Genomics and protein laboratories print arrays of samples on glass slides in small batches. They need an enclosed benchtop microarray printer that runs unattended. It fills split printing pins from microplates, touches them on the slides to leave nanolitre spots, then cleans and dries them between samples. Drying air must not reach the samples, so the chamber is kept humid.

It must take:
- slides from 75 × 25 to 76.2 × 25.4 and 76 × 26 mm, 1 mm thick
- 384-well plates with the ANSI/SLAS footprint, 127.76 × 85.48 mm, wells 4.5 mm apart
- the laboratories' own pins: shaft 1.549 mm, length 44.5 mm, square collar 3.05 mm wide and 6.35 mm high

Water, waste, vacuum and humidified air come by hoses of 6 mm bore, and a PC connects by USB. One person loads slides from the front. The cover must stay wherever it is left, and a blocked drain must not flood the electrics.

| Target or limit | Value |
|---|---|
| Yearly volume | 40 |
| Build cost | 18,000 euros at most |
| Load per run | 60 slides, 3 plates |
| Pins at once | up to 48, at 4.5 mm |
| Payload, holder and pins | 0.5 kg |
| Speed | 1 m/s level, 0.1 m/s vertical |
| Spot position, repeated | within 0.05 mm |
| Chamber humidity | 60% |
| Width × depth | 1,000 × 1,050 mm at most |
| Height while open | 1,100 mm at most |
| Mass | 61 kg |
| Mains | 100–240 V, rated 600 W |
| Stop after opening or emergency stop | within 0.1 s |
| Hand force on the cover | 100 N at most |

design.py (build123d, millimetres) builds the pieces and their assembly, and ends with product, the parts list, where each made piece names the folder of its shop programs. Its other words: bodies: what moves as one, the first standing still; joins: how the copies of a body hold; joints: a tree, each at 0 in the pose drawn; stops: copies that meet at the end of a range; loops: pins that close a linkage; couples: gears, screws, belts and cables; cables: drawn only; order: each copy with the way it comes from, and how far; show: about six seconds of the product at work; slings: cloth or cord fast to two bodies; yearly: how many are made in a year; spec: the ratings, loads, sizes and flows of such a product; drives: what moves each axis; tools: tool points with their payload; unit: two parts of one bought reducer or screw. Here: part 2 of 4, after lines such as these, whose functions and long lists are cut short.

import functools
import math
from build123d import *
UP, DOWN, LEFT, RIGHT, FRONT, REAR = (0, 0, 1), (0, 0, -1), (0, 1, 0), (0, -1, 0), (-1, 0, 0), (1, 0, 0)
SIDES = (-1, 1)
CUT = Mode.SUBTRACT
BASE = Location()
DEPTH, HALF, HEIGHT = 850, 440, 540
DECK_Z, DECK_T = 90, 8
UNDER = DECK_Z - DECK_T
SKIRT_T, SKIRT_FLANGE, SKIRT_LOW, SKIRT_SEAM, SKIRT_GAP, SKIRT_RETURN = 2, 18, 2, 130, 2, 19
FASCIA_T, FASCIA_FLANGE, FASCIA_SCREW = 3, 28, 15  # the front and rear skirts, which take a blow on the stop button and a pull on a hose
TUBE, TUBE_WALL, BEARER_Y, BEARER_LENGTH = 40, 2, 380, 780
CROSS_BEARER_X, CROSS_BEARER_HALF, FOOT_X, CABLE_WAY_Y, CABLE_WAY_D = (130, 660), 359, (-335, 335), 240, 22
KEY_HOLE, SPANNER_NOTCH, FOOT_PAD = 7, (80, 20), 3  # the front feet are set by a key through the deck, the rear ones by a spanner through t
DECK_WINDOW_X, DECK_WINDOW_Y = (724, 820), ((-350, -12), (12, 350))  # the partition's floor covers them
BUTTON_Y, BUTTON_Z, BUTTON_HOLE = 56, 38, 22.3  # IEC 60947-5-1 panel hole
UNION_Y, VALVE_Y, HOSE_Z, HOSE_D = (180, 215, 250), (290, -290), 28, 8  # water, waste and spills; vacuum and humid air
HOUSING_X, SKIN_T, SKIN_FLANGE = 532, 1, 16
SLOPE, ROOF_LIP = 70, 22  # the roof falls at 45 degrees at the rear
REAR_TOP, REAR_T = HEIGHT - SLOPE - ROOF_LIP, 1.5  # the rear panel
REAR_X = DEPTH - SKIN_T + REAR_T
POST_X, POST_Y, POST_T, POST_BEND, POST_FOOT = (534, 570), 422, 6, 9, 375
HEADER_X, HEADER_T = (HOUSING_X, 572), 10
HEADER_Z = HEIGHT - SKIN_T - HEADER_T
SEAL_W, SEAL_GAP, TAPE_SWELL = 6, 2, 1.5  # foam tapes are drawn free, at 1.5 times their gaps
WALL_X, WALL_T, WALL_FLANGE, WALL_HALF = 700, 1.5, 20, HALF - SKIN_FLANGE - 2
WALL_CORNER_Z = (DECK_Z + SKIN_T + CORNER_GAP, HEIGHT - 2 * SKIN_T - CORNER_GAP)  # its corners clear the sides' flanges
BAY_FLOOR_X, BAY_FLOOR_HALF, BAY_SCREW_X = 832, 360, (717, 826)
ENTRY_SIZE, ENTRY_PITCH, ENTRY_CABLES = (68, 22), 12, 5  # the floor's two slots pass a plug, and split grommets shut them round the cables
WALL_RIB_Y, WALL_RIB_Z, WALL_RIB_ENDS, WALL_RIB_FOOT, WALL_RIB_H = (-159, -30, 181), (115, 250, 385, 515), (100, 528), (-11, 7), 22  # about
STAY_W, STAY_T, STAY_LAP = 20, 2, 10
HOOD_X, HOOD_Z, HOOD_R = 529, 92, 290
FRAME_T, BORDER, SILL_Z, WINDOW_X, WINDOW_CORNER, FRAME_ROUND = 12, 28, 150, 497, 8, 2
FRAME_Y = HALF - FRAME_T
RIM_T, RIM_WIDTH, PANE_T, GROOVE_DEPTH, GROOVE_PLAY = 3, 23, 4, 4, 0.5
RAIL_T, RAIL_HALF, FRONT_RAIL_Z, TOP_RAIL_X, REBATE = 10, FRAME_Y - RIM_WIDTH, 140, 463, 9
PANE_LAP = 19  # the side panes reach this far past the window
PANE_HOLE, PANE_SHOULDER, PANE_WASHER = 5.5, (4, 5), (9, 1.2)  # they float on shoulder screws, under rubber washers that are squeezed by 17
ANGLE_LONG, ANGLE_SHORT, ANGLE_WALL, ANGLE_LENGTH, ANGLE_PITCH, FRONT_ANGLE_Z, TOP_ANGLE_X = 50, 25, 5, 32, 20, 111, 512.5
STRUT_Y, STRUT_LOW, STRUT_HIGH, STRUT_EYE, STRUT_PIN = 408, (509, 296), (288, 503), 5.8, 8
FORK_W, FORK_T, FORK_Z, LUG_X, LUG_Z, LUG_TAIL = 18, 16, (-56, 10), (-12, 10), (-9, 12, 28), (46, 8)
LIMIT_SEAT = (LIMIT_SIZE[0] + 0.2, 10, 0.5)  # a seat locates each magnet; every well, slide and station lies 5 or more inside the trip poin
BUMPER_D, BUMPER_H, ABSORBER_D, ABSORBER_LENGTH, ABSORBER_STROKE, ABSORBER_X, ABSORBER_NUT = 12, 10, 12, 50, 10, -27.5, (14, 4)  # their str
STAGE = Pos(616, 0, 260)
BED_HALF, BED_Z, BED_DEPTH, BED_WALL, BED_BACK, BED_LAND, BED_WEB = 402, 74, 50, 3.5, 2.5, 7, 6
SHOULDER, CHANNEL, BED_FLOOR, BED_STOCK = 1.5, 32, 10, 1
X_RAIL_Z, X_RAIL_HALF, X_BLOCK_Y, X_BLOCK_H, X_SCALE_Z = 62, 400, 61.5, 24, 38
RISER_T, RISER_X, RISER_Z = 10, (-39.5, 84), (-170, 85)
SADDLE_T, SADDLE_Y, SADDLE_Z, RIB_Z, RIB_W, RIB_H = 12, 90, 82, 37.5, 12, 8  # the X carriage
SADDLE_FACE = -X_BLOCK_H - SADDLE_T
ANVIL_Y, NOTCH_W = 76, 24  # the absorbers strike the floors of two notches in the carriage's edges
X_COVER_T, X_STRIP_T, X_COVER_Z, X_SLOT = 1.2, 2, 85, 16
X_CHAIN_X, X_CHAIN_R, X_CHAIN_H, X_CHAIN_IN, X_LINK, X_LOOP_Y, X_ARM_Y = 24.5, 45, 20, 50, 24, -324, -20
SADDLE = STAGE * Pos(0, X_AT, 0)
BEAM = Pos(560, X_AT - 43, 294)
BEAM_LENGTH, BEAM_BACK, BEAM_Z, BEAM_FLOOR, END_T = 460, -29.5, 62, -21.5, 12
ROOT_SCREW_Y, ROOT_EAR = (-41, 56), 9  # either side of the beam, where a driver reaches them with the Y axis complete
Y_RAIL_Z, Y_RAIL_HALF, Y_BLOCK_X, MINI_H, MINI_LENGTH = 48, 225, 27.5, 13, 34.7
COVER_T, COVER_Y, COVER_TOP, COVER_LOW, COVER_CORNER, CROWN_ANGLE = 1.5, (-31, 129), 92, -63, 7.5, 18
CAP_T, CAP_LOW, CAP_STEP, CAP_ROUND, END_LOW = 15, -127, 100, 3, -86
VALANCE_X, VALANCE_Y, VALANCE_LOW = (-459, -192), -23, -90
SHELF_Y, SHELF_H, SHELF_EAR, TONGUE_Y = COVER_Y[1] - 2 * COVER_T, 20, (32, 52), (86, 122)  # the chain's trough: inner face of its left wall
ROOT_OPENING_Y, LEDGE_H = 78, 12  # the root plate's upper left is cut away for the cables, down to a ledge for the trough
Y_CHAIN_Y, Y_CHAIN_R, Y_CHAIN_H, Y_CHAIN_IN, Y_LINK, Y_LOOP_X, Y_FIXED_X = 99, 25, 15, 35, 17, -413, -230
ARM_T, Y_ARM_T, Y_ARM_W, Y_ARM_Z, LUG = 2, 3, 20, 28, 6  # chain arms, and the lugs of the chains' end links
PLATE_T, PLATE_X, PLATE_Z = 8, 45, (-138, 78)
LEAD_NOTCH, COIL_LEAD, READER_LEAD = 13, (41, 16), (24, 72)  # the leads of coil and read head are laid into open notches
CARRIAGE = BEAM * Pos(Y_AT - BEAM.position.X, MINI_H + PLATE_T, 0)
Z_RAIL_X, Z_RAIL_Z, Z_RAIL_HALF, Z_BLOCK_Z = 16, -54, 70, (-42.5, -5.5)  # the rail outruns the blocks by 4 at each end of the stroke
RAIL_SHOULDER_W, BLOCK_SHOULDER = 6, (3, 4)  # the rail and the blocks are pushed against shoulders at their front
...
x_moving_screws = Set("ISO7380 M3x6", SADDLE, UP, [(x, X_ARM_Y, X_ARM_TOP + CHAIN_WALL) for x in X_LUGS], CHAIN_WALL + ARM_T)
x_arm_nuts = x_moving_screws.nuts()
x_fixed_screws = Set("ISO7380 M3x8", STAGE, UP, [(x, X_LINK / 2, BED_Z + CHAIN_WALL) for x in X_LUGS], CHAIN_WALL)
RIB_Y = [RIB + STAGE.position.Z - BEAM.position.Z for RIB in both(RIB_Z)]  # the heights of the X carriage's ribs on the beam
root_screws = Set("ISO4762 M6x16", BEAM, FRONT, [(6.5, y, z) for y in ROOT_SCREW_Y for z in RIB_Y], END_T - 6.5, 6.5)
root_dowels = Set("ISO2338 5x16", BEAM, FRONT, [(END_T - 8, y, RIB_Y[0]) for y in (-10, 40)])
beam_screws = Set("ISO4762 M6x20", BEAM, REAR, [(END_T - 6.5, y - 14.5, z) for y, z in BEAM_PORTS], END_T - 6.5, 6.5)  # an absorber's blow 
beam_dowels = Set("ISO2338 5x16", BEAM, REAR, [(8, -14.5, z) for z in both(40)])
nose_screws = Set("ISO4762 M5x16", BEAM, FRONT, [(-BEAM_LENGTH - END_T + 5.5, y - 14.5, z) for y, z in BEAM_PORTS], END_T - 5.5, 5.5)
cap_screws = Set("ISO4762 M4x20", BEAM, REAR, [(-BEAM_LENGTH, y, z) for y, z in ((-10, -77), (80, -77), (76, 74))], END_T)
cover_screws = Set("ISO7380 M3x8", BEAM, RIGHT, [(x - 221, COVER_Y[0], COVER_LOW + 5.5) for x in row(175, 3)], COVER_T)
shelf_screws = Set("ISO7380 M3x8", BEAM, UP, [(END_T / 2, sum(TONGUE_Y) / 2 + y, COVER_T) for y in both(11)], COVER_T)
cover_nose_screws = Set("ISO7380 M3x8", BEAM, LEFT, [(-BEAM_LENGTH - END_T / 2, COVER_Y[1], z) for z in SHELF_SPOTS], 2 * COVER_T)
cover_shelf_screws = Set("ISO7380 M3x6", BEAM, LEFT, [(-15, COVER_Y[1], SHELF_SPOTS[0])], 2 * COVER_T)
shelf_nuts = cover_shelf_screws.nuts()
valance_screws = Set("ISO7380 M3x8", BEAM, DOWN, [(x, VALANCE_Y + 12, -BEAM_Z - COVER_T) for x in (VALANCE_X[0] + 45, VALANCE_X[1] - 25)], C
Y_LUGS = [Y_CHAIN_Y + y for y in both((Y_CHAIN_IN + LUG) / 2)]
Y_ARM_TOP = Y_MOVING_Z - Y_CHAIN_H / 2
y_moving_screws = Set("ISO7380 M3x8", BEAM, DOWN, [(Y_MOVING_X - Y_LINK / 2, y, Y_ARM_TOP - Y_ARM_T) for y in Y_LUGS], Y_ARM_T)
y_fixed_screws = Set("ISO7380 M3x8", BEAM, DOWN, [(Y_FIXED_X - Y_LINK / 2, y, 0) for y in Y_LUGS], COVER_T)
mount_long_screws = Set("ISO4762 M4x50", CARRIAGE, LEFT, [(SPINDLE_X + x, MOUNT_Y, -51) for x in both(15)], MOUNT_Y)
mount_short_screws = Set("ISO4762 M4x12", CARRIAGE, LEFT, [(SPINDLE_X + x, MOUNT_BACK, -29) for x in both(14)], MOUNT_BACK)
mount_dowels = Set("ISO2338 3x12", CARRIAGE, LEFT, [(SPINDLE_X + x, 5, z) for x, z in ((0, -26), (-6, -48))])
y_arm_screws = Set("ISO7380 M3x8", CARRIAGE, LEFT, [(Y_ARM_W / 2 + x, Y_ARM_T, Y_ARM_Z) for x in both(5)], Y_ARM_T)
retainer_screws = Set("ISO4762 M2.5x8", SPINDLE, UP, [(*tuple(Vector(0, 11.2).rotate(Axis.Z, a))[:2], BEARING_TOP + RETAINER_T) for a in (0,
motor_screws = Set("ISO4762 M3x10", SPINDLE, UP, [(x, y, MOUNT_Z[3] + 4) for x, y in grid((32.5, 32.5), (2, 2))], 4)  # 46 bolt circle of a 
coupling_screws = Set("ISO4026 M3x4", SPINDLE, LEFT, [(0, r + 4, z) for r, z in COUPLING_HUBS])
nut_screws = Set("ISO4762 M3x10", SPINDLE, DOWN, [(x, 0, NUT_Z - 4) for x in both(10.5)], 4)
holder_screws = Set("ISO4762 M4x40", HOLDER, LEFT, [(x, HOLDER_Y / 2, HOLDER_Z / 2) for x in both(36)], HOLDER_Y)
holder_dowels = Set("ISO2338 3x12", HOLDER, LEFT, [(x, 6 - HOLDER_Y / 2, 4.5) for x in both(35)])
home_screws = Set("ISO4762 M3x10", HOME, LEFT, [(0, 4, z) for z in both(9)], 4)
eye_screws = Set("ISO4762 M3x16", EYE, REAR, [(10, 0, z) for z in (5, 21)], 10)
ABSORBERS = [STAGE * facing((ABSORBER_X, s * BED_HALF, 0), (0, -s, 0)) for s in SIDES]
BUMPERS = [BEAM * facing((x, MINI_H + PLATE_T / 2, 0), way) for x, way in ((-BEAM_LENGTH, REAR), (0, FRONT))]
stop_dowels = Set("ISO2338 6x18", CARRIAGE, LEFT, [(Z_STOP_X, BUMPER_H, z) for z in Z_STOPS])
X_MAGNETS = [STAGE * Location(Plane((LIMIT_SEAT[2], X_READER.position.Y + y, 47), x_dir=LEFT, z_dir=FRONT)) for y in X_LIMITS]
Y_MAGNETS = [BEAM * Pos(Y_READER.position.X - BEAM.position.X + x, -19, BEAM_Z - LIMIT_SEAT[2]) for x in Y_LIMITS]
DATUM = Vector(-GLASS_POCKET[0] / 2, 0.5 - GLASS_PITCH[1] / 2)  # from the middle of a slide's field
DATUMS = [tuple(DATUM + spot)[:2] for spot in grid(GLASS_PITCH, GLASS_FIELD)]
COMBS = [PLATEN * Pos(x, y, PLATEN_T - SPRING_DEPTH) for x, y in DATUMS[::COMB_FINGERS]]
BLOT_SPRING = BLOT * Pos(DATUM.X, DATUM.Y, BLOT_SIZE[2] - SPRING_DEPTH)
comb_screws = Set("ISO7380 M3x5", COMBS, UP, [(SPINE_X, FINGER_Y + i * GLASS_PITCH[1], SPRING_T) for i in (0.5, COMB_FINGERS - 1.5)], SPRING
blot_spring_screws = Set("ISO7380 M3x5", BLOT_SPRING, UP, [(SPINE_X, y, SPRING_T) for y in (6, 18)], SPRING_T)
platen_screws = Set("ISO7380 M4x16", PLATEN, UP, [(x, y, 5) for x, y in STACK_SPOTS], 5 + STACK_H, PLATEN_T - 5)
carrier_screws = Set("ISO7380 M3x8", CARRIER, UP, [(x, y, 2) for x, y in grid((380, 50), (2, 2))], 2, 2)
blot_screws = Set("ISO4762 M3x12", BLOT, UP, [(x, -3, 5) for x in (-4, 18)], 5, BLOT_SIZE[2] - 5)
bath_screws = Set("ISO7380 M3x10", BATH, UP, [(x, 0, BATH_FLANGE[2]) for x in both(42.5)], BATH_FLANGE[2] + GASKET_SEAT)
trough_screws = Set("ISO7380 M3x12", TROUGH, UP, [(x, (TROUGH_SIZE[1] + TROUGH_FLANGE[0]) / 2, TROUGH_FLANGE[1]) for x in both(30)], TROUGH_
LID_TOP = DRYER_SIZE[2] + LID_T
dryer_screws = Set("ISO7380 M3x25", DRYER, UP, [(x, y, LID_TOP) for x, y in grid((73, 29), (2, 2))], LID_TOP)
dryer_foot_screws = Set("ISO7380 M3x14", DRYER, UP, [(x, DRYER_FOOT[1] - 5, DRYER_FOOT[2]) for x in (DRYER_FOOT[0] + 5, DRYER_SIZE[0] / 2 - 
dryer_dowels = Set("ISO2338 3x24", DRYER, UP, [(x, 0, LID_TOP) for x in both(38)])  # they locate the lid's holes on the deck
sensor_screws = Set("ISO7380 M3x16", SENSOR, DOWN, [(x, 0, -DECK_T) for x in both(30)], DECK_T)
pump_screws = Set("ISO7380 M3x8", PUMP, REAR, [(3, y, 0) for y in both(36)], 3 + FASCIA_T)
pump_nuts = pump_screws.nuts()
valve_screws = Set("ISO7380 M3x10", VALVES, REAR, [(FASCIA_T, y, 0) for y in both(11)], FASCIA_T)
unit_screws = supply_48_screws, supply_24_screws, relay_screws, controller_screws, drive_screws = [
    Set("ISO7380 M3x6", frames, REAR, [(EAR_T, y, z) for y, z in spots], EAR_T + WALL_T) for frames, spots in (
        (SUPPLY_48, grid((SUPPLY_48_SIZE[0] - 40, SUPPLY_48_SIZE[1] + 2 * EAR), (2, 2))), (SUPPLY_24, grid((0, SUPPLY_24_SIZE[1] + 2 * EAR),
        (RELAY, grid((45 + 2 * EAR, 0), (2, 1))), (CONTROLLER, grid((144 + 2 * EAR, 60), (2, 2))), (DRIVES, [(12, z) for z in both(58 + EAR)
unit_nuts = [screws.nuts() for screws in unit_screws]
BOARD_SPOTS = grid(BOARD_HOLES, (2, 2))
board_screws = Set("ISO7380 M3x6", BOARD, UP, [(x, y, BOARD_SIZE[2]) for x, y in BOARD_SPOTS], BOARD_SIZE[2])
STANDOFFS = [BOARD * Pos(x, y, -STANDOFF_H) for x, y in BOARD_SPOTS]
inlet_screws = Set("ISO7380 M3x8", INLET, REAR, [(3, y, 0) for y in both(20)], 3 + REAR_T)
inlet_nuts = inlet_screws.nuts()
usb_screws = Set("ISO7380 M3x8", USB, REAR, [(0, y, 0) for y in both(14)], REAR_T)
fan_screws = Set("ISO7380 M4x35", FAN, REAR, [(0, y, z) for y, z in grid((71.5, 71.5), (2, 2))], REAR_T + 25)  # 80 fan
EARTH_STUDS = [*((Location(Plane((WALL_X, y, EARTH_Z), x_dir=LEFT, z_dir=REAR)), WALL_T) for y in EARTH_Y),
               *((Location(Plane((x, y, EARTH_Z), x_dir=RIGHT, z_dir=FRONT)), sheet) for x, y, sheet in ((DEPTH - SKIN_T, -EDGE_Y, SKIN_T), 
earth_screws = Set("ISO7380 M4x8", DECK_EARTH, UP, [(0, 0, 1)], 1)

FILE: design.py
def make_cross_bearer():
    with BuildPart() as bearer:
        with BuildSketch(Plane.XZ):
            Rectangle(TUBE, TUBE)
            Rectangle(TUBE - 2 * TUBE_WALL, TUBE - 2 * TUBE_WALL, mode=CUT)
        extrude(amount=CROSS_BEARER_HALF, both=True)
        cleared(CROSS_BEARERS[0], cross_bearer_screws)
        bore(cross_bearer_screws.within(CROSS_BEARERS[0], -TUBE), 12, TUBE / 2)
        pegs(CABLE_WAYS, REAR, CABLE_WAY_D, TUBE, CUT)
    return bearer.part


def skirt(plane, face, inward, thickness, flange, ends, flange_ends):
    """A skirt with its outer face at face in the sketch plane; its top flange lies between flange_ends."""
    middle, top = face + inward * thickness / 2, UNDER - thickness / 2
    with BuildSketch() as wall:
        with Locations((middle, SKIRT_LOW)):
            Rectangle(thickness, UNDER - 2 * thickness - SKIRT_LOW, align=(Align.CENTER, Align.MIN))
    bent = folded([(middle, SKIRT_LOW), (middle, top), (face + inward * flange, top)], thickness, [thickness])
    for (a, b), section in ((flange_ends, bent), (ends, wall.sketch)):
        extrude(plane(a) * section, amount=b - a, dir=LEFT if plane is across else REAR)


FASCIA_BEND = 2 * FASCIA_T
FASCIA_END = HALF - FASCIA_BEND - 1


def corner_return(face, inward, side):
    """The end of a front or rear skirt, folded round the plinth's corner."""
    middle, edge, end = face + inward * FASCIA_T / 2, side * (HALF - FASCIA_T / 2), face + inward * SKIRT_RETURN
    section = folded([(middle, side * (FASCIA_END - 5)), (middle, edge), (end, edge)], FASCIA_T, [FASCIA_T])
    extrude(Plane.XY.offset(SKIRT_LOW) * section, amount=UNDER - FASCIA_BEND - 1 - SKIRT_LOW, dir=UP)
    block((face + inward * (FASCIA_BEND + 1), end), (side * (HALF - FASCIA_T), side * HALF), (SKIRT_LOW, UNDER - 0.5))


def make_right_front_skirt():
    with BuildPart() as sheet:
        ends = (-FASCIA_END, SKIRT_SEAM - SKIRT_GAP / 2)
        skirt(across, 0, 1, FASCIA_T, FASCIA_FLANGE, ends, ends)
        corner_return(0, 1, -1)
        cleared(BASE, front_skirt_screws)
        pegs([(0, y, BUTTON_Z) for y in both(BUTTON_Y)], REAR, BUTTON_HOLE, FASCIA_T, CUT)
    return sheet.part


def make_left_front_skirt():
    with BuildPart() as sheet:
        ends = (SKIRT_SEAM + SKIRT_GAP / 2, FASCIA_END)
        skirt(across, 0, 1, FASCIA_T, FASCIA_FLANGE, ends, ends)
        corner_return(0, 1, 1)
        cleared(BASE, front_skirt_screws)
    return sheet.part


def make_rear_skirt():
    with BuildPart() as sheet:
        skirt(across, DEPTH, -1, FASCIA_T, FASCIA_FLANGE, both(FASCIA_END), both(FASCIA_END))
        for side in SIDES:
            corner_return(DEPTH, -1, side)
        with BuildSketch(along(DEPTH)):
            with Locations(*((y, SKIRT_LOW) for y in both(BEARER_Y))):
                RectangleRounded(SPANNER_NOTCH[0], 2 * SPANNER_NOTCH[1], 6)
            with Locations((PUMP.position.Y, PUMP.position.Z)):
                SlotOverall(54, 30)  # the pump's motor and ports
            with Locations(*((y, HOSE_Z) for y in UNION_Y + VALVE_Y)):
                Circle(CLEARANCE[8] / 2)
        extrude(amount=-FASCIA_T, mode=CUT)
        cleared(BASE, rear_skirt_screws, valve_screws)
        clinched(BASE, pump_nuts)
    return sheet.part


def make_side_skirt():
    with BuildPart() as sheet:
        skirt(along, -HALF, 1, SKIRT_T, SKIRT_FLANGE, (SKIRT_RETURN + 0.5, DEPTH - SKIRT_RETURN - 0.5), (FASCIA_FLANGE + 1, DEPTH - FASCIA_FLANGE - 1))  # cut back at the plinth's corners
        cleared(BASE, side_skirt_screws, side_foot_screws)
    return sheet.part


def studded(*numbers):
    """Holes for these earth studs."""
    for stud, sheet in (EARTH_STUDS[i] for i in numbers):
        bore([stud * Pos(0, 0, sheet)], 4, sheet)


# Rear housing

def make_right_side():
    face, toe, bend = -HALF + SKIN_T / 2, -HALF + SKIN_FLANGE, 2 * SKIN_T
    x0, x1, z0, z1 = HOUSING_X, DEPTH - SKIN_T, DECK_Z, HEIGHT - SKIN_T
    x_slope, z_slope = x1 - SLOPE - bend, z1 - SLOPE - bend
    with BuildPart() as side:
        with BuildSketch(across(-HALF + SKIN_T)):
            Polygon((x0 + bend, z0 + bend), (x1 - bend, z0 + bend), (x1 - bend, z_slope + bend), (x_slope + bend, z1 - bend), (x0 + bend, z1 - bend), align=None)
        extrude(amount=SKIN_T)
        for z, inward, (a, b) in ((z0, 1, (x0 + bend + 1, x1 - bend - 1)), (z1, -1, (x0 + bend + 1, x_slope))):  # bottom and top flanges
            corners = [(face, z + inward * 6), (face, z + inward * SKIN_T / 2), (toe, z + inward * SKIN_T / 2)]
            extrude(along(a) * folded(corners, SKIN_T, [SKIN_T]), amount=b - a, dir=REAR)
        for x, inward, (a, b) in ((x0, 1, (z0 + bend + 1, z1 - bend - 1)), (x1, -1, (z0 + bend + 1, z_slope))):  # front and rear flanges
            corners = [(x + inward * 6, face), (x + inward * SKIN_T / 2, face), (x + inward * SKIN_T / 2, toe)]
            extrude(Plane.XY.offset(a) * folded(corners, SKIN_T, [SKIN_T]), amount=b - a, dir=UP)
        clinched(BASE, *side_nuts)
        studded(5)
    return side.part


def make_left_side():
    return mirror(make_right_side(), Plane.XZ)


def make_roof():
    top, back, knee = HEIGHT - SKIN_T / 2, DEPTH - SKIN_T / 2, SLOPE
    with BuildPart() as roof:
        section = folded([(HOUSING_X, top), (back - knee, top), (back, top - knee), (back, REAR_TOP + 0.5)], SKIN_T, [SKIN_T, SKIN_T])
        extrude(Plane.XZ * section, amount=HALF, both=True)
        cleared(BASE, roof_screws, roof_lip_screws, roof_leaf_screws)
    return roof.part


def make_rear_panel():
    back, inner = REAR_X - REAR_T / 2, HALF - SKIN_FLANGE - 2
    with BuildPart() as panel:
        block((REAR_X - REAR_T, REAR_X), both(HALF), (DECK_Z + 2 * REAR_T, REAR_TOP - 2 * REAR_T))
        low, high = DECK_Z + REAR_T / 2, REAR_TOP - REAR_T / 2
        section = folded([(DEPTH - SKIN_FLANGE, low), (back, low), (back, high), (DEPTH - SKIN_FLANGE, high)], REAR_T, [REAR_T, REAR_T])
        extrude(Plane.XZ * section, amount=inner, both=True)
        with BuildSketch(along(REAR_X)):
            with Locations((INLET.position.Y, INLET.position.Z)):
                RectangleRounded(28.5, 48, 2)  # IEC 60320 C14 inlet with switch and fuse
            with Locations((USB.position.Y, USB.position.Z)):
                RectangleRounded(14, 13, 1.5)  # USB type B
            for y in row(8, 9):  # finger guard over the fan
                with Locations((FAN.position.Y + y, FAN.position.Z)):
                    SlotOverall(2 * round(math.sqrt(38 ** 2 - y ** 2)), 5, rotation=90)
            with Locations((270, 220)), GridLocations(10, 70, 16, 2):  # vents
                SlotOverall(60, 5, rotation=90)
        extrude(amount=-REAR_T, mode=CUT)
        cleared(BASE, rear_panel_screws, usb_screws, fan_screws)
        clinched(BASE, inlet_nuts)
        studded(7)
    return panel.part


def make_right_post():
    web, low, high = -POST_Y + POST_T / 2, DECK_Z + POST_T / 2, HEADER_Z - POST_T / 2
    with BuildPart() as post:
        section = folded([(-POST_FOOT, low), (web, low), (web, high), (-POST_FOOT, high)], POST_T, [POST_BEND, POST_BEND])
        extrude(along(POST_X[0]) * section, amount=POST_X[1] - POST_X[0], dir=REAR)
        with BuildSketch(across(-POST_Y + POST_T)):  # the tongue for the gas spring's fork
            with Locations((STRUT_LOW[0] - FORK_W / 2, STRUT_LOW[1] + FORK_Z[0])):
                RectangleRounded(POST_X[1] - STRUT_LOW[0], 38, 3, align=Align.MIN)
        extrude(amount=POST_T)
        cleared(BASE, post_foot_screws, post_head_screws)
        tapped_through(BASE, POST_T, fork_screws[0])
    return post.part


def make_left_post():
    return mirror(make_right_post(), Plane.XZ)


def make_header():
    with BuildPart() as header:
        block(HEADER_X, both(POST_Y), (HEADER_Z, HEADER_Z + HEADER_T))
        tapped_through(BASE, HEADER_T, post_head_screws, roof_leaf_screws, header_screws)
    return header.part


def make_partition():
    web, back, low = WALL_X + WALL_T / 2, WALL_X + WALL_FLANGE, DECK_Z + WALL_T / 2
    high, side = HEIGHT - SKIN_T - SEAL_GAP - WALL_T / 2, HALF - SKIN_T - SEAL_GAP - WALL_T / 2
    with BuildPart() as wall:
        section = folded([(BAY_FLOOR_X, low), (web, low), (web, high), (back, high)], WALL_T, [WALL_T, WALL_T])  # floor, wall and top flange
        extrude(Plane.XZ * section, amount=WALL_HALF, both=True)
        section = folded([(back, -side), (web, -side), (web, side), (back, side)], WALL_T, [WALL_T, WALL_T])  # side flanges
        extrude(Plane.XY.offset(WALL_CORNER_Z[0]) * section, amount=WALL_CORNER_Z[1] - WALL_CORNER_Z[0], dir=UP)
        with BuildSketch(Plane.XY.offset(DECK_Z)):
            with Locations(*((DECK_WINDOW_X[0], s * (BAY_FLOOR_HALF + HALF / 2)) for s in SIDES)):  # beside the windows the deck is the floor
                RectangleRounded(HALF, HALF, 5, align=(Align.MIN, Align.CENTER))
            with Locations(*((at.position.X, at.position.Y) for at in ENTRIES)):
                SlotOverall(*ENTRY_SIZE, rotation=90)
        extrude(amount=WALL_T, mode=CUT)
        with BuildSketch(along(WALL_X)):
            with Locations((LOOM_Y, LOOM_Z)):
                SlotOverall(*LOOM_SLOT)
        extrude(amount=WALL_T, mode=CUT)
        cleared(BASE, wall_screws, bay_floor_screws, stay_screws)
        clinched(BASE, *unit_nuts, rib_nuts, wall_foot_nuts)
        pegs([post.position for post in STANDOFFS], REAR, 4.2, WALL_T, CUT)
        studded(*range(len(EARTH_Y)))
    return wall.part


def make_partition_rib():
    (right, left), (low, high) = WALL_RIB_FOOT, WALL_RIB_ENDS
    with BuildPart() as rib:
        section = folded([(WALL_T / 2, left), (WALL_T / 2, right + WALL_T / 2), (WALL_RIB_H, right + WALL_T / 2)], WALL_T, [WALL_T])
        extrude(Plane.XY.offset(low) * section, amount=high - low, dir=UP)
        cleared(WALL_RIBS[0], rib_screws, stay_screws)
    return rib.part


def make_partition_stay():
    """It ties the top of a rib to the header."""
    top = HEADER_Z - STAY_T / 2
    with BuildPart() as stay:
        section = folded([(STAY_X - STAY_LAP, top), (-STAY_T / 2, top), (-STAY_T / 2, WALL_RIB_Z[-1] - STAY_LAP)], STAY_T, [STAY_T])
        extrude(Plane.XZ * section, amount=STAY_W / 2, both=True)
        with BuildSketch(Plane.XY.offset(HEADER_Z)):
            with Locations((STAY_X, 0)):
                SlotCenterToCenter(3, CLEARANCE[header_screws.d])
        extrude(amount=-STAY_T, mode=CUT)
        clinched(STAYS[0], stay_nuts)
    return stay.part


def make_output_board():
    with BuildPart() as board:
        with BuildSketch():
            Rectangle(*BOARD_SIZE[:2])
            with Locations(*BOARD_SPOTS):
                Circle(1.6, mode=CUT)
        extrude(amount=BOARD_SIZE[2])
    return board.part


# Hood

def hood_outline(inset, low, back, corner=0):
    """The hood's side view, inset at the front and on top."""
    with BuildSketch() as outline:
        with BuildLine():
            FilletPolyline([(inset, low), (inset, HEIGHT - inset), (back, HEIGHT - inset)], radius=HOOD_R - inset)
            Polyline((back, HEIGHT - inset), (back, low), (inset, low))
        make_face()
        if corner:
            fillet([v for v in outline.vertices() if abs(v.X - back) < 0.1 or abs(v.Y - low) < 0.1], corner)
    return outline.sketch


def hood_arch(inset, thickness, low, back):
    """The section of a sheet that follows the hood's front and top."""
    middle = inset + thickness / 2
    return folded([(middle, low), (middle, HEIGHT - middle), (back, HEIGHT - middle)], thickness, [HOOD_R - inset - thickness])


def make_right_frame():
    with BuildPart() as frame:
        extrude(across(-FRAME_Y) * hood_outline(0, HOOD_Z, HOOD_X), amount=FRAME_T, dir=RIGHT)
        extrude(across(-FRAME_Y) * hood_outline(BORDER, SILL_Z, WINDOW_X, WINDOW_CORNER), amount=FRAME_T, dir=RIGHT, mode=CUT)
        fillet(frame.faces().sort_by(Axis.Y)[0].edges(), FRAME_ROUND)
        width, low, back = PANE_T + 2 * GROOVE_PLAY, FRONT_RAIL_Z - REBATE, TOP_RAIL_X + REBATE
        with BuildSketch(across(-FRAME_Y)):  # the curved pane's groove
            add(hood_arch(RIM_T - GROOVE_PLAY, width, low, back))
            with Locations((RIM_T + PANE_T / 2, low), (back, HEIGHT - RIM_T - PANE_T / 2)):
                Circle(width / 2)
        extrude(amount=GROOVE_DEPTH, mode=CUT)
        tapped(BASE, frame_screws[0], pane_screws[0], lug_screws[0])
    return frame.part


def make_left_frame():
    return mirror(make_right_frame(), Plane.XZ)


def make_front_rail():
    with BuildPart() as rail:
        block((0, RAIL_T), both(RAIL_HALF), (HOOD_Z, FRONT_RAIL_Z))
        block((RIM_T, RAIL_T), both(RAIL_HALF), (FRONT_RAIL_Z - REBATE, FRONT_RAIL_Z), CUT)
        fillet(rail.edges().filter_by(Axis.Y).group_by(Axis.X)[0].sort_by(Axis.Z)[-1], FRAME_ROUND)
        tapped(BASE, front_rail_screws, switch_key_screws)
        cleared(BASE, handle_screws)
    return rail.part


def make_top_rail():
    with BuildPart() as rail:
        block((TOP_RAIL_X, HOOD_X), both(RAIL_HALF), (HEIGHT - RAIL_T, HEIGHT))
        block((TOP_RAIL_X, TOP_RAIL_X + REBATE), both(RAIL_HALF), (HEIGHT - RAIL_T, HEIGHT - RIM_T), CUT)
        fillet(rail.edges().filter_by(Axis.Y).group_by(Axis.X)[0].sort_by(Axis.Z)[-1], FRAME_ROUND)
        tapped(BASE, top_rail_screws)
        tapped_through(BASE, RAIL_T, hood_leaf_screws)
    return rail.part


def make_corner_angle():
    with BuildPart() as angle:
        block((0, ANGLE_LONG), (0, ANGLE_WALL), both(ANGLE_LENGTH / 2))
        block((0, ANGLE_WALL), (0, ANGLE_SHORT), both(ANGLE_LENGTH / 2))
        cleared(FRONT_ANGLES[0], front_rail_screws, frame_screws[0])
    return angle.part


def make_rim_strip():
    with BuildPart() as strip:
        extrude(Plane.XZ * hood_arch(0, RIM_T, HOOD_Z, HOOD_X), amount=RIM_WIDTH / 2 - 0.2, both=True)
    return strip.part


def make_curved_pane():
    with BuildPart() as pane:
        section = hood_arch(RIM_T, PANE_T, FRONT_RAIL_Z - REBATE + 1, TOP_RAIL_X + REBATE - 1)
        extrude(Plane.XZ * section, amount=FRAME_Y + GROOVE_DEPTH - 1, both=True)
    return pane.part

def make_side_pane():
    with BuildPart() as pane:
        with BuildSketch(Plane.XZ):
            add(hood_outline(BORDER - PANE_LAP, SILL_Z - PANE_LAP, WINDOW_X + PANE_LAP + 1, 3))
            with Locations((STRUT_HIGH[0] + LUG_X[0] - 2, STRUT_HIGH[1] + LUG_Z[1] - 1)):  # round the gas spring's lug
                RectangleRounded(LUG_TAIL[0] - LUG_X[0] + 4, 30, 1.5, align=Align.MIN, mode=CUT)
            with Locations((TOP_ANGLE_X - ANGLE_LENGTH / 2 - 1.5, HEIGHT - RAIL_T - ANGLE_SHORT - 1.5)):  # round the corner angle
                RectangleRounded(40, 50, 1.5, align=Align.MIN, mode=CUT)
            with Locations((TOP_RAIL_X - 10, HEIGHT - RAIL_T - 3)):  # under the top rail
                RectangleRounded(70, 20, 1.5, align=Align.MIN, mode=CUT)
            with Locations(*PANE_SPOTS):
                Circle(PANE_HOLE / 2, mode=CUT)  # oversize, for the pane to grow
        extrude(amount=PANE_T / 2, both=True)
    return pane.part


def make_strut_fork():
    with BuildPart() as fork:
        block(both(FORK_W / 2), both(FORK_T / 2), FORK_Z)
        chamfer(fork.edges().filter_by(Axis.Y).group_by(Axis.Z)[-1], 3)
        block(both(FORK_W / 2), both(STRUT_EYE / 2 + 0.3), (-12, FORK_Z[1]), CUT)
        chamfer(fork.edges().filter_by(Axis.X).group_by(Axis.Z)[-1], LEAD_IN)
        dowelled(FORKS[0], PRESS, fork_pins[0])
        cleared(FORKS[0], fork_screws[0])
    return fork.part


def make_left_strut_lug():
    (front, back), (low, step, top), (tail, neck) = LUG_X, LUG_Z, LUG_TAIL
    with BuildPart() as lug:
        with BuildSketch(across(LUG_BACK)) as outline:
            Polygon((front, low), (back, low), (back, neck), (tail, neck), (tail, top), (front, top), align=None)
            fillet([v for v in outline.vertices() if v.X < tail - 1 and v.Y < step], 4.5)
        extrude(amount=LUG_BACK - LUG_FACE)
        block((front, tail), (LUG_BACK - PANE_T - 0.5, LUG_BACK), (low, step), CUT)  # clears the side pane
        pegs([(0, LUG_FACE, 0)], LEFT, 6, LUG_BACK, CUT)  # tapped M6 for the shoulder screw
        cleared(LUGS[1], lug_screws[1])
    return lug.part


def make_right_strut_lug():
    return mirror(make_left_strut_lug(), Plane.YZ)


# X axis

def bed_section():
    """Outline and void of the extruded bed, in x and z: one half of each, mirrored. Its back stands on two pads, behind the bosses for screws and dowels."""
    port, boss, pad, back = 11, BED_Z - 21, BED_DEPTH + BED_STOCK, BED_DEPTH - 0.5
    outer = [(BED_FLOOR - BED_STOCK, CHANNEL), (-SHOULDER, CHANNEL), (-SHOULDER, BED_Z), (pad, BED_Z), (pad, boss + 2), (back, boss + 2)]
    void = [(BED_FLOOR + BED_WEB, CHANNEL + port), (BED_LAND, CHANNEL + port), (BED_LAND, BED_Z - BED_WALL), (BED_DEPTH - port, BED_Z - BED_WALL), (BED_DEPTH - port, boss), (back - BED_BACK, boss)]
    return [half + [(x, -z) for x, z in reversed(half)] for half in (outer, void)]


def magnet_seats(frame, magnets):
    for at in magnets:
        with BuildSketch(Plane(frame.inverse() * at), mode=Mode.PRIVATE) as seat:
            RectangleRounded(*LIMIT_SEAT[:2], 2.2)
        extrude(seat.sketch, amount=LIMIT_SEAT[2], mode=CUT)


def make_x_bed():
    outer, void = bed_section()
    edge = X_RAIL_Z + GUIDE_15["rail"][0] / 2
    with BuildPart() as bed:
        with BuildSketch(Plane.XZ):
            Polygon(*outer, align=None)
            Polygon(*void, align=None, mode=CUT)
        extrude(amount=BED_HALF, both=True)
        block((BED_DEPTH, BED_DEPTH + BED_STOCK), both(BED_HALF), both(BED_Z), CUT)  # the pads are faced, and the seats milled from them
        block((-SHOULDER, 0), both(BED_HALF), (-edge, edge + 0.3), CUT)  # rail seats; the lower rail is the master, and lies on its shoulder
        block((0, BED_FLOOR), both(BED_HALF), both(CHANNEL), CUT)  # the track's seat, which sets the motor's air gap
        magnet_seats(STAGE, X_MAGNETS)
        tapped_through(STAGE, BED_LAND, x_rail_screws)
        tapped_through(STAGE, BED_WEB, *x_track_screws)
        tapped(STAGE, x_fixed_screws, *bed_screws)
        dowelled(STAGE, PRESS, *bed_dowels, pilot=0.5)
    return bed.part


def make_riser():
    with BuildPart() as riser:
        block(RISER_X, both(RISER_T / 2), RISER_Z)
        with BuildSketch(across(RISER_T / 2)):
            with Locations((sum(RISER_X) / 2, -114)):
                RectangleRounded(80, 60, 12)
            with Locations((38, 0)):
                RectangleRounded(40, 100, 12)
        extrude(amount=RISER_T, mode=CUT)
        cleared(RISERS[0], bed_screws[0])
        tapped(RISERS[0], riser_screws, x_cover_screws, x_strip_screws, wall_screws)
        dowelled(RISERS[0], SLIP, riser_dowels)
        dowelled(RISERS[0], SLIP, bed_dowels[0], past=RISER_T)
        bore([RISERS[0].inverse() * ABSORBERS[0]], ABSORBER_D + 0.5, RISER_T)
    return riser.part


def make_x_carriage():
    with BuildPart() as carriage:
        block((SADDLE_FACE, -X_BLOCK_H), both(SADDLE_Y), both(SADDLE_Z))
        for z in both(RIB_Z):
            block((SADDLE_FACE - RIB_H, SADDLE_FACE), both(SADDLE_Y), (z - RIB_W / 2, z + RIB_W / 2))
        with BuildSketch(along(SADDLE_FACE)):
            with Locations(*((y, 0) for y in both(SADDLE_Y))):
                RectangleRounded(2 * (SADDLE_Y - ANVIL_Y), NOTCH_W, 6.5)
        extrude(amount=SADDLE_T, mode=CUT)
        cleared(SADDLE, x_block_screws, x_coil_screws, x_reader_screws)
        tapped_through(SADDLE, SADDLE_T + RIB_H, root_screws)
        tapped_through(SADDLE, SADDLE_T, x_arm_screws)
        dowelled(SADDLE, PRESS, root_dowels)
    return carriage.part


COVER_HALF = BED_HALF + RISER_T + 1


def make_x_cover():
    """Above the carriage's ribs and, turned over, below them: each comes off with the beam in place."""
    web, edge, toe, low = RISER_X[0] - X_COVER_T / 2, X_COVER_Z - X_COVER_T / 2, RISER_X[0] + 11, RIB_Z + X_SLOT / 2
    with BuildPart() as cover:
        extrude(Plane.XZ * folded([(web, low), (web, edge), (toe, edge)], X_COVER_T, [X_COVER_T]), amount=BED_HALF - 1, both=True)
        block((RISER_X[0] - X_COVER_T, RISER_X[0]), both(COVER_HALF), (low, X_COVER_Z - 4 * X_COVER_T))
        cleared(STAGE, x_cover_screws)
    return cover.part


def make_x_strip():
    """The cover between the ribs, over the magnet track."""
    with BuildPart() as strip:
        with BuildSketch(along(RISER_X[0])):
            RectangleRounded(2 * COVER_HALF, 2 * RIB_Z - X_SLOT, 2)
        extrude(amount=-X_STRIP_T)
        cleared(STAGE, x_strip_screws)
    return strip.part


def make_x_chain_arm():
    leg, top = -X_BLOCK_H + ARM_T / 2, X_ARM_TOP - ARM_T / 2
    with BuildPart() as arm:
        section = folded([(leg, 54), (leg, top), (X_LUGS[1] + 6, top)], ARM_T, [ARM_T])
        extrude(across(X_ARM_Y) * section, amount=X_LINK / 2, both=True)
        cleared(SADDLE, x_arm_screws)
        clinched(SADDLE, x_arm_nuts)
    return arm.part


# Y axis

def crown(inset):
    """Corners and radii of the beam cover's outline in y and z, inset from its outer face: right shoulder, apex, left shoulder."""
    lean, flat, half = math.radians(CROWN_ANGLE), 3, (COVER_Y[1] - COVER_Y[0]) / 2
    radius = (half - COVER_CORNER * (1 - math.sin(lean)) - flat * math.cos(lean)) / math.sin(lean)
    apex = COVER_TOP - radius + (radius - inset) / math.cos(lean)
    shoulder = apex - (half - inset) * math.tan(lean)
    return [(COVER_Y[0] + inset, shoulder), (COVER_Y[0] + half, apex), (COVER_Y[1] - inset, shoulder)], [COVER_CORNER - inset, radius - inset, COVER_CORNER - inset]


def beam_end(inset, left, step, low):
    """The outline of a plate across the beam: crowned like the cover, and stepped in on the left below the beam's axis."""
    (right_top, apex, left_top), radii = crown(inset)
    with BuildSketch() as outline:
        with BuildLine():
            corners = [(step, 0), (step, low), (right_top[0], low), right_top, apex, left_top, (left_top[0], 0)]
            FilletPolyline(corners, radius=[6, 6, 6, *radii, 4], close=True)
        make_face()
        with Locations((left, 0)):
            Rectangle(20, 400, align=(Align.MIN, Align.CENTER), mode=CUT)
    return outline.sketch


def make_y_beam():
    edge = Y_RAIL_Z + GUIDE_12["rail"][0] / 2
    with BuildPart() as beam:
        block((-BEAM_LENGTH, 0), (BEAM_BACK, SHOULDER), both(BEAM_Z))
        block((-BEAM_LENGTH, 0), (0, SHOULDER), (-edge, edge + 0.3), CUT)  # rail seats; the lower rail is the master
        block((-BEAM_LENGTH, 0), (BEAM_FLOOR, 0), both(CHANNEL), CUT)
        with BuildSketch(across(BEAM_BACK)):  # pockets behind the rails, for lightness
            with Locations((-BEAM_LENGTH / 2 - 10, 0)), GridLocations(0, 88, 1, 2):
                SlotOverall(BEAM_LENGTH - 80, 16)
        extrude(amount=-17, mode=CUT)
        magnet_seats(BEAM, Y_MAGNETS)
        tapped(BEAM, y_rail_screws, beam_screws, nose_screws, cover_screws, valance_screws)
        tapped_through(BEAM, BEAM_FLOOR - BEAM_BACK, *y_track_screws)
        dowelled(BEAM, PRESS, beam_dowels)
    return beam.part


def make_root_plate():
    with BuildPart() as plate:
        with BuildSketch(Plane.YZ) as outline:
            add(beam_end(COVER_T + 0.3, SHELF_Y, CAP_STEP - 3, END_LOW))
            ear_top = RIB_Y[1] + ROOT_EAR
            with Locations((ROOT_SCREW_Y[0] - ROOT_EAR, END_LOW)):
                RectangleRounded(5 * ROOT_EAR, ear_top - END_LOW, 6, align=Align.MIN)
            fillet([v for v in outline.vertices() if abs(v.Y - ear_top) < 0.1 and v.X > COVER_Y[0]], 5.5)
            with Locations((ROOT_OPENING_Y, 0)):  # the cables' way, open to the left and to the top, and the ledge under it
                RectangleRounded(COVER_TOP, 2 * COVER_TOP, 5.5, align=Align.MIN, mode=CUT)
                Rectangle(SHELF_Y - ROOT_OPENING_Y, LEDGE_H, align=(Align.MIN, Align.MAX))
            fillet([v for v in outline.vertices() if abs(v.Y + LEDGE_H) < 0.1 and ROOT_OPENING_Y < v.X < SHELF_Y - 1], 5.5)
        extrude(amount=END_T)
        cleared(BEAM, root_screws, beam_screws)
        tapped(BEAM, shelf_screws)
        dowelled(BEAM, SLIP, root_dowels, beam_dowels, past=END_T)
        bore([BEAM.inverse() * BUMPERS[1]], 4, END_T)
    return plate.part


def make_nose_plate():
    with BuildPart() as plate:
        extrude(along(-BEAM_LENGTH) * beam_end(COVER_T + 0.3, SHELF_Y, CAP_STEP - 3, END_LOW), amount=END_T, dir=FRONT)
        with BuildSketch(along(-BEAM_LENGTH)):
            with Locations((56, -2)):
                RectangleRounded(54, 124, 12)
        extrude(amount=-END_T, mode=CUT)
        cleared(BEAM, nose_screws, cap_screws)
        tapped(BEAM, cover_nose_screws)
        bore([BEAM.inverse() * BUMPERS[0]], 4, END_T)
    return plate.part


def make_beam_cap():
    with BuildPart() as cap:
        extrude(along(-BEAM_LENGTH - END_T) * beam_end(-1, COVER_Y[1] + 2, CAP_STEP, CAP_LOW), amount=CAP_T, dir=FRONT)
        fillet(cap.faces().sort_by(Axis.X)[0].edges(), CAP_ROUND)
        tapped(BEAM, cap_screws)
    return cap.part


def make_beam_cover():
    corners, radii = crown(COVER_T / 2)
    with BuildPart() as cover:
        section = folded([(corners[0][0], COVER_LOW), *corners, (corners[2][0], 0)], COVER_T, [r - COVER_T / 2 for r in radii])
        extrude(along(-0.3) * section, amount=BEAM_LENGTH + END_T - 0.6, dir=FRONT)
        cleared(BEAM, cover_screws, cover_nose_screws, cover_shelf_screws)
    return cover.part


def make_valance():
    wall, top = VALANCE_Y + COVER_T / 2, -BEAM_Z - COVER_T / 2
    with BuildPart() as valance:
        section = folded([(wall, VALANCE_LOW), (wall, top), (VALANCE_Y + 18, top)], COVER_T, [COVER_T])
        extrude(along(VALANCE_X[0]) * section, amount=VALANCE_X[1] - VALANCE_X[0], dir=REAR)
        cleared(BEAM, valance_screws)
    return valance.part


def make_chain_shelf():
    """A trough for the chain's fixed run, which also keeps its dust from the pins."""
    left, floor, nose = SHELF_Y + COVER_T / 2, COVER_T / 2, 0.5 - BEAM_LENGTH - END_T
    right = 2 * Y_CHAIN_Y - left
    with BuildPart() as shelf:
        section = folded([(right, SHELF_H), (right, floor), (left, floor), (left, SHELF_H)], COVER_T, [COVER_T, COVER_T])
        extrude(along(-1) * section, amount=BEAM_LENGTH - 2, dir=FRONT)
        block((nose, nose + SHELF_EAR[0]), (SHELF_Y, SHELF_Y + COVER_T), (4 * COVER_T, SHELF_EAR[1]))
        block((-1, END_T), TONGUE_Y, (0, COVER_T))
        cleared(BEAM, shelf_screws, cover_nose_screws, y_fixed_screws)
        clinched(BEAM, shelf_nuts)
    return shelf.part


def make_y_carriage():
    edge = Z_RAIL_X - GUIDE_12["rail"][0] / 2
    with BuildPart() as carriage:
        with BuildSketch(Plane.XZ):
            Polygon((-PLATE_X, PLATE_Z[1]), (-PLATE_X, -68), (0, PLATE_Z[0]), (PLATE_X, PLATE_Z[0]), (PLATE_X, PLATE_Z[1]), align=None)
            for (x, z), (dx, dz) in ((COIL_LEAD, (LEAD_NOTCH, 0)), (READER_LEAD, (0, LEAD_NOTCH))):
                SlotCenterPoint((x + dx, z + dz), (x, z), LEAD_NOTCH, mode=CUT)
        extrude(amount=PLATE_T)
        block((edge - RAIL_SHOULDER_W, edge), (0, SHOULDER), (Z_RAIL_Z - Z_RAIL_HALF, Z_RAIL_Z + Z_RAIL_HALF))  # cut in one set-up with the holes of the Z bracket's dowels
        cleared(CARRIAGE, y_block_screws, y_coil_screws, y_reader_screws)
        tapped_through(CARRIAGE, PLATE_T, z_rail_screws, mount_long_screws, mount_short_screws, home_screws, y_arm_screws)
        dowelled(CARRIAGE, PRESS, mount_dowels, stop_dowels, past=PLATE_T)
    return carriage.part


def make_y_chain_arm():
    """It reaches from the carriage, between the Z motor's plugs, under the chain's moving end."""
    leg, top = Y_ARM_T / 2, Y_ARM_TOP - Y_ARM_T / 2
    right, left = (y - MINI_H - PLATE_T + s * LUG for y, s in zip(Y_LUGS, SIDES))
    with BuildPart() as arm:
        section = folded([(leg, Y_ARM_Z - LUG), (leg, top), (right, top)], Y_ARM_T, [4])
        extrude(along(0) * section, amount=Y_ARM_W, dir=REAR)
        with BuildSketch(Plane.XY.offset(Y_ARM_TOP)):
            Polygon((-Y_LINK, right), (Y_ARM_W, right), (0, left), (-Y_LINK, left), align=None)
        extrude(amount=-Y_ARM_T)
        cleared(CARRIAGE, y_arm_screws, y_moving_screws)
    return arm.part


# Z axis and head

def make_z_bracket():
    foot, seat, window, top = MOUNT_Z
    with BuildPart() as bracket:
        block(both(MOUNT_W / 2), (-SPINDLE_Y, MOUNT_Y - SPINDLE_Y), (foot, top))
        block(both(MOUNT_W / 2), (MOUNT_BACK - SPINDLE_Y, MOUNT_Y - SPINDLE_Y), (seat, window), CUT)
        pegs([(0, 0, window)], UP, PILOT, top - window, CUT)
        pegs([(0, 0, seat)], DOWN, BEARING_D, 2 * BEARING_W - BEARING_NIP, CUT)
        pegs([(0, 0, seat)], DOWN, RETAINER_HOLE, seat - foot, CUT)
        led_in((0, 0, top), PILOT)
        led_in((0, 0, seat), BEARING_D)
        cleared(SPINDLE, mount_long_screws, mount_short_screws)
        tapped(SPINDLE, retainer_screws)
        tapped_through(SPINDLE, top - window, motor_screws)
        dowelled(SPINDLE, SLIP, mount_dowels)
    return bracket.part


def make_bearing_retainer():
    with BuildPart() as retainer:
        with BuildSketch():
            Circle(RETAINER_D / 2)
            Circle(RETAINER_HOLE / 2, mode=CUT)
        extrude(amount=RETAINER_T)
        cleared(SPINDLE * Pos(0, 0, BEARING_TOP), retainer_screws)
    return retainer.part


def make_z_slide():
    back, arm_face, face, seat = SLIDE_Y
    (front, rear), (low, deck, top), (rib, rib_high) = SLIDE_X, SLIDE_Z, BLOCK_SHOULDER
    edge, arm_rear, ear = Z_RAIL_X - GUIDE_12["block"][1] / 2, Z_RAIL_X + SLIDE_ARM, Z_STOP_X + BUMPER_D / 2
    with BuildPart() as slide:
        with BuildSketch(across(seat)) as outline:
            Polygon((front, low), (rear, low), (rear, low + HOLDER_Z), (ear, STRIKER_Z[1]), (arm_rear, STRIKER_Z[1]), (arm_rear, top), (edge - rib, top), (edge - rib, deck), (front, deck), align=None)
            fillet([v for v in outline.vertices() if deck - 1 < v.Y < top - 1 and front + 1 < v.X < ear - 1], 5.5)
        extrude(amount=seat - back)
        block(SLIDE_X, (arm_face, seat), (deck + 6, top), CUT)
        block(SLIDE_X, (face, seat), (low + HOLDER_Z, top), CUT)  # the holder's seat stands proud
        block((edge - rib, edge), (back - rib_high, back), (Z_BLOCK_Z[0] - MINI_LENGTH / 2, top))  # the blocks' shoulder
        block((arm_rear, ear), (STRIKER_Y, back), STRIKER_Z)
        with BuildSketch(across(back)):  # room for the nut's flange and its screws
            with Locations((SPINDLE_X + NUT_ROOM[0], NUT_Z)):
                RectangleRounded(rear - front, top - low, 6.5, align=Align.MAX)
        extrude(amount=back - SPINDLE_Y - NUT_ROOM[1], mode=CUT)
        pegs([(SPINDLE_X, SPINDLE_Y, NUT_Z)], UP, NUT_BORE, deck - NUT_Z, CUT)
        cleared(CARRIAGE, z_block_screws)
        tapped_through(CARRIAGE, deck - NUT_Z, nut_screws)
        tapped(CARRIAGE, holder_screws, eye_screws)
        dowelled(CARRIAGE, PRESS, holder_dowels)
    return slide.part


PIN_SPOTS = grid((PIN_PITCH, PIN_PITCH), PIN_FIELD)


def make_pin_holder():
    with BuildPart() as holder:
        block(both(HOLDER_X / 2), both(HOLDER_Y / 2), (0, HOLDER_Z))
        with BuildSketch(Plane.XZ):
            with Locations((0, PIN_GUIDE / 2)):
                RectangleRounded(HOLDER_WINDOW, PIN_GUIDE - 2 * HOLDER_BAND, 4.5)
        extrude(amount=HOLDER_Y / 2, both=True, mode=CUT)
        with Locations(*((0, y, HOLDER_Z) for y in row(PIN_PITCH, PIN_FIELD[1]))):  # slots that keep the collars from turning
            Box(HOLDER_X, COLLAR + 0.15, 2 * (HOLDER_Z - PIN_GUIDE), mode=CUT)
        pegs(PIN_SPOTS, UP, PIN_BORE, PIN_GUIDE, CUT)
        cleared(HOLDER, holder_screws)
        dowelled(HOLDER, SLIP, holder_dowels)
    return holder.part


# Deck furniture

def slide_pocket():
    """About its datum."""
    return Pos(GLASS_POCKET[0] / 2, GLASS_POCKET[1] / 2) * relieved(*GLASS_POCKET, 1.6)


def spring_recess(count, start):
    """The room for the springs of a row of slides, about the first datum; the channel for their spine begins at start."""
    right, left, corner = FINGER_Y - 2.5, GLASS_POCKET[1], 2.1
    with BuildSketch() as recess:
        with Locations((SPINE_X, start)):
            RectangleRounded(SPINE_W + 0.2, (count - 1) * GLASS_PITCH[1] + left - start, corner, align=(Align.CENTER, Align.MIN))
        with Locations(*((TAB_X - 1, right + i * GLASS_PITCH[1]) for i in range(count))):
            Rectangle(TAB_X - 1 - SPINE_X, left - right, align=(Align.MAX, Align.MIN))
            RectangleRounded(11, GLASS_PITCH[1] - right, corner, align=(Align.CENTER, Align.MIN))
    return recess.sketch


def scoops(x0, x1, columns):
    with Locations(*(((x0 + x1) / 2, y + GLASS_POCKET[1] / 2) for y in columns)):
        SlotOverall(x1 - x0, SCOOP_W)


def slide_spring(count, start, frame, screws):
    """Fingers on one spine, drawn free. Each bends in its own plane, and ends in a tab that stands at 45 degrees across the slide's corner."""
    tab_y = GLASS[1] + GLASS[0] - TAB_X - SPRING_PRELOAD
    with BuildPart() as spring:
        with BuildSketch():
            with Locations((SPINE_X, start)):
                RectangleRounded(SPINE_W, (count - 1) * GLASS_PITCH[1] + FINGER_Y + 4 - start, 2.5, align=(Align.CENTER, Align.MIN))
            with Locations(*((SPINE_X, FINGER_Y + i * GLASS_PITCH[1]) for i in range(count))):
                Rectangle(TAB_X - 2.4 - SPINE_X, FINGER_W, align=(Align.MIN, Align.CENTER))
        extrude(amount=SPRING_T)
        section = folded([(-SPRING_BEND - 1.5, SPRING_T / 2), (SPRING_T / 2, SPRING_T / 2), (SPRING_T / 2, TAB_H)], SPRING_T, [SPRING_BEND])
        for i in range(count):
            extrude(Pos(TAB_X, tab_y + i * GLASS_PITCH[1]) * Rot(0, 0, 45) * (Plane.XZ * section), amount=TAB_W / 2, both=True)
        cleared(frame, screws)
    return spring.part


def make_spring_comb():
    return slide_spring(COMB_FINGERS, FINGER_Y - 4, COMBS[0], comb_screws)


def make_blot_spring():
    return slide_spring(1, 1.5, BLOT_SPRING, blot_spring_screws)


ROW_RECESS, BLOT_RECESS = (GLASS_FIELD[1], FINGER_Y - 5), (1, 1)


def make_slide_platen():
    rows, columns = [x for x, _ in DATUMS[::GLASS_FIELD[1]]], [y for _, y in DATUMS[:GLASS_FIELD[1]]]
    starts = [rows[0] - SCOOP_OUT, *(x + SCOOP_X[1] for x in rows)]
    ends = [*(x + SCOOP_X[0] for x in rows), rows[-1] + GLASS_POCKET[0] + SCOOP_OUT]
    with BuildPart() as platen:
        with BuildSketch():
            RectangleRounded(PLATEN_X, PLATEN_Y, 2)
        extrude(amount=PLATEN_T)
        with BuildSketch(Plane.XY.offset(PLATEN_T)):
            with Locations(*DATUMS):
                add(slide_pocket())
        extrude(amount=-POCKET_DEPTH, mode=CUT)
        with BuildSketch(Plane.XY.offset(PLATEN_T)):
            with Locations(*DATUMS[::GLASS_FIELD[1]]):
                add(spring_recess(*ROW_RECESS))
        extrude(amount=-SPRING_DEPTH, mode=CUT)
        with BuildSketch():
            for x0, x1 in zip(starts, ends):
                scoops(x0, x1, columns)
        extrude(amount=PLATEN_T, mode=CUT)
        cleared(PLATEN, platen_screws)
        tapped_through(PLATEN, PLATEN_T - SPRING_DEPTH, comb_screws)
    return platen.part


def make_plate_carrier():
    with BuildPart() as carrier:
        with BuildSketch():
            RectangleRounded(*CARRIER_SIZE[:2], 3)
        extrude(amount=CARRIER_SIZE[2])
        with BuildSketch(Plane.XY.offset(NEST_FLOOR)):
            with GridLocations(NEST_PITCH, 0, 3, 1):
                RectangleRounded(*NEST, 2.1)  # takes the standard's smallest corner, 1.58
        extrude(amount=CARRIER_SIZE[2], mode=CUT)
        chamfer(carrier.faces().sort_by(Axis.Z)[-1].edges(), LEAD_IN)
        cleared(CARRIER, carrier_screws)
    return carrier.part

def make_blot_holder():
    with BuildPart() as holder:
        with BuildSketch():
            RectangleRounded(*BLOT_SIZE[:2], 3)
        extrude(amount=BLOT_SIZE[2])
        for outline, depth in ((slide_pocket(), POCKET_DEPTH), (spring_recess(*BLOT_RECESS), SPRING_DEPTH)):
            extrude(Pos(DATUM.X, DATUM.Y, BLOT_SIZE[2]) * outline, amount=depth, dir=DOWN, mode=CUT)
        with BuildSketch():
            scoops(-BLOT_SIZE[0], DATUM.X + SCOOP_X[0], [DATUM.Y])
            scoops(-DATUM.X - SCOOP_X[0], BLOT_SIZE[0], [DATUM.Y])
        extrude(amount=BLOT_SIZE[2], mode=CUT)
        cleared(BLOT, blot_screws)
        tapped_through(BLOT, BLOT_SIZE[2] - SPRING_DEPTH, blot_spring_screws)
    return holder.part


def make_wash_trough():
    length, width, height = TROUGH_SIZE
    inner = length / 2 - TROUGH_WALL
    with BuildPart() as trough:
        with BuildSketch():
            with Locations((0, TROUGH_FLANGE[0] / 2)):
                RectangleRounded(length, width + TROUGH_FLANGE[0], 3)
        extrude(amount=TROUGH_FLANGE[1])
        with BuildSketch():
            RectangleRounded(length, width, 3)
        extrude(amount=height)
        with BuildSketch(Plane.XY.offset(WEIR_Z)):
            RectangleRounded(2 * inner, width - 2 * TROUGH_WALL, 4.5)
        extrude(amount=height, mode=CUT)
        with BuildSketch(Plane.XY.offset(TROUGH_FLOOR)):  # the wash chamber, and the drain behind its weir
            for x0, x1 in ((-inner, WEIR_X[0]), (WEIR_X[1], inner)):
                with Locations(((x0 + x1) / 2, 0)):
                    RectangleRounded(x1 - x0, width - 2 * TROUGH_WALL, 4.5)
        extrude(amount=height, mode=CUT)
        block((inner, length / 2), both(SPILL_W / 2), (WEIR_Z, height), CUT)
        pegs([(x, 0, 0) for x in PORT_X], UP, 8, TROUGH_FLOOR, CUT)  # tapped M8 for the barbs
        cleared(TROUGH, trough_screws)
    return trough.part


def make_bath_gasket():  # it keeps spills from the transducer, and the sound from the deck
    with BuildPart() as gasket:
        with BuildSketch(Plane.XY.offset(-GASKET_SEAT)):
            RectangleRounded(*BATH_FLANGE[:2], 5)
            RectangleRounded(*BATH_HOLE, 6, mode=CUT)
        extrude(amount=GASKET_T)
        cleared(BATH, bath_screws)
    return gasket.part


def plenum(grow):
    with BuildSketch() as outline:
        RectangleRounded(PLENUM[0] + 2 * grow, PLENUM[1] + 2 * grow, 4.5 + grow / 2)
    return outline.sketch


def make_dryer_body():
    with BuildPart() as body:
        (front, left, foot), (length, width, height) = DRYER_FOOT, DRYER_SIZE
        with BuildSketch() as outline:
            RectangleRounded(length, width, 2)
            with Locations((front, 0)):
                RectangleRounded(length / 2 - front, left, 2, align=Align.MIN)
            fillet([v for v in outline.vertices() if abs(v.X - front) < 0.1 and abs(v.Y - width / 2) < 0.1], 4.5)
        extrude(amount=height)
        block(both(length / 2), (width / 2, left), (foot, height), CUT)
        for grow, depth in ((GASKET_W, GASKET_SEAT), (0, PLENUM[2])):
            extrude(Plane.XY.offset(DRYER_SIZE[2]) * plenum(grow), amount=depth, dir=DOWN, mode=CUT)
        pegs([(DRYER.inverse() * ELBOW).position], RIGHT, 8, DRYER_SIZE[1] / 2, CUT)  # tapped M8 for the vacuum elbow
        cleared(DRYER, dryer_screws, dryer_foot_screws)
        dowelled(DRYER, PRESS, dryer_dowels)
    return body.part


def make_dryer_gasket():
    with BuildPart() as gasket:
        with BuildSketch(Plane.XY.offset(DRYER_SIZE[2] - GASKET_SEAT)):
            add(plenum(GASKET_W - 0.2))
            add(plenum(0), mode=CUT)
        extrude(amount=GASKET_T)
    return gasket.part


def make_dryer_lid():
    with BuildPart() as lid:
        with BuildSketch(Plane.XY.offset(LID_TOP)):
            RectangleRounded(*DRYER_SIZE[:2], 2)
            with Locations(*((0, y) for y in both(DRYER_SIZE[1] / 2))):  # its screws stand on ears
                RectangleRounded(LID_WAIST[0], 2 * LID_WAIST[1], 2, mode=CUT)
            with Locations(*PIN_SPOTS):
                Circle(DRYER_HOLE / 2, mode=CUT)
        extrude(amount=-LID_T)
        cleared(DRYER, dryer_screws)
        dowelled(DRYER, SLIP, dryer_dowels)
    return lid.part


# Standard parts

def hexagon(across_flats, z, height, mode=Mode.ADD):
    with BuildSketch(Plane.XY.offset(z)) as outline:
        RegularPolygon(across_flats / 2, 6, major_radius=False)
    extrude(outline.sketch, amount=height, mode=mode)


@functools.cache
def make_fastener(standard):
    kind, size = standard.split()
    d, length = (*map(float, size.lstrip("M").split("x")), 0)[:2]
    with BuildPart() as piece:
        with BuildSketch(Plane.XZ):
            tip = [(d / 2, 0), (d / 2, 0.12 * d - length), (0.38 * d, -length), (0, -length)]
            if kind == "ISO4762":
                head, key = {2.5: (4.5, 2), 3: (5.5, 2.5), 4: (7, 3), 5: (8.5, 4), 6: (10, 5)}[d]
                Polygon((0, d), (0.45 * head, d), (head / 2, 0.9 * d), (head / 2, 0), *tip, align=None)
            elif kind == "ISO7380":
                head, key = 1.9 * d, {3: 2, 4: 2.5, 5: 3}[d]
                with BuildLine():
                    dome = ThreePointArc((0.38 * d, 0.55 * d), (0.72 * d, 0.35 * d), (head / 2, 0.08 * d))
                    Polyline(dome @ 1, (head / 2, 0), *tip, (0, 0.55 * d), dome @ 0)
                make_face()
            elif kind == "ISO4026":
                Polygon((0, 0), *tip, align=None)
            elif kind == "SHOULDER":
                (shank, shoulder), head = PANE_SHOULDER, PANE_WASHER[0]
                Polygon((0, 2), (0.45 * head, 2), (head / 2, 1.5), (head / 2, 0), (shank / 2, 0), (shank / 2, -shoulder), (d / 2, -shoulder), *tip[1:], align=None)
            elif kind == "ISO2338":
                Polygon((0, 0), (0.4 * d, 0), (d / 2, 0.1 * d), (d / 2, length - 0.1 * d), (0.4 * d, length), (0, length), align=None)
            else:
                Polygon((1.5, 1.5), (3.15, 1.5), (3.15, 0), (2.1, 0), (2.1, -0.9), (1.5, -0.9), align=None)  # M3 clinch nut
        revolve(axis=Axis.Z)
        if kind in ("ISO4762", "ISO7380"):
            hexagon(key, d * (0.45 if kind == "ISO4762" else 0.2), d, CUT)
        elif kind == "ISO4026":
            hexagon(d / 2, -d / 2, d, CUT)
        elif kind == "SHOULDER":
            hexagon(2, 0, d, CUT)
    return piece.part


def fitted(standard):
    """Every copy of one fastener. A dowel stands on z = 0, and so is turned over."""
    turn = Rot(180, 0, 0) if standard.startswith("ISO2338") else BASE
    return [place * turn * make_fastener(standard) for place in FASTENERS[standard]]


@functools.cache
def make_nut(d, across_flats, height):
    with BuildPart() as nut:
        hexagon(across_flats, 0, height)
        pegs([(0, 0, 0)], UP, d, height, CUT)
    return nut.part


@functools.cache
def make_ring(bore_d, d, height):
    with BuildPart() as ring:
        with BuildSketch():
            Circle(d / 2)
            if bore_d:
                Circle(bore_d / 2, mode=CUT)
        extrude(amount=height)
    return ring.part


@functools.cache
def make_strip(x, y, z):
    with BuildPart() as strip:
        Box(x, y, z, align=(Align.CENTER, Align.CENTER, Align.MIN))
    return strip.part
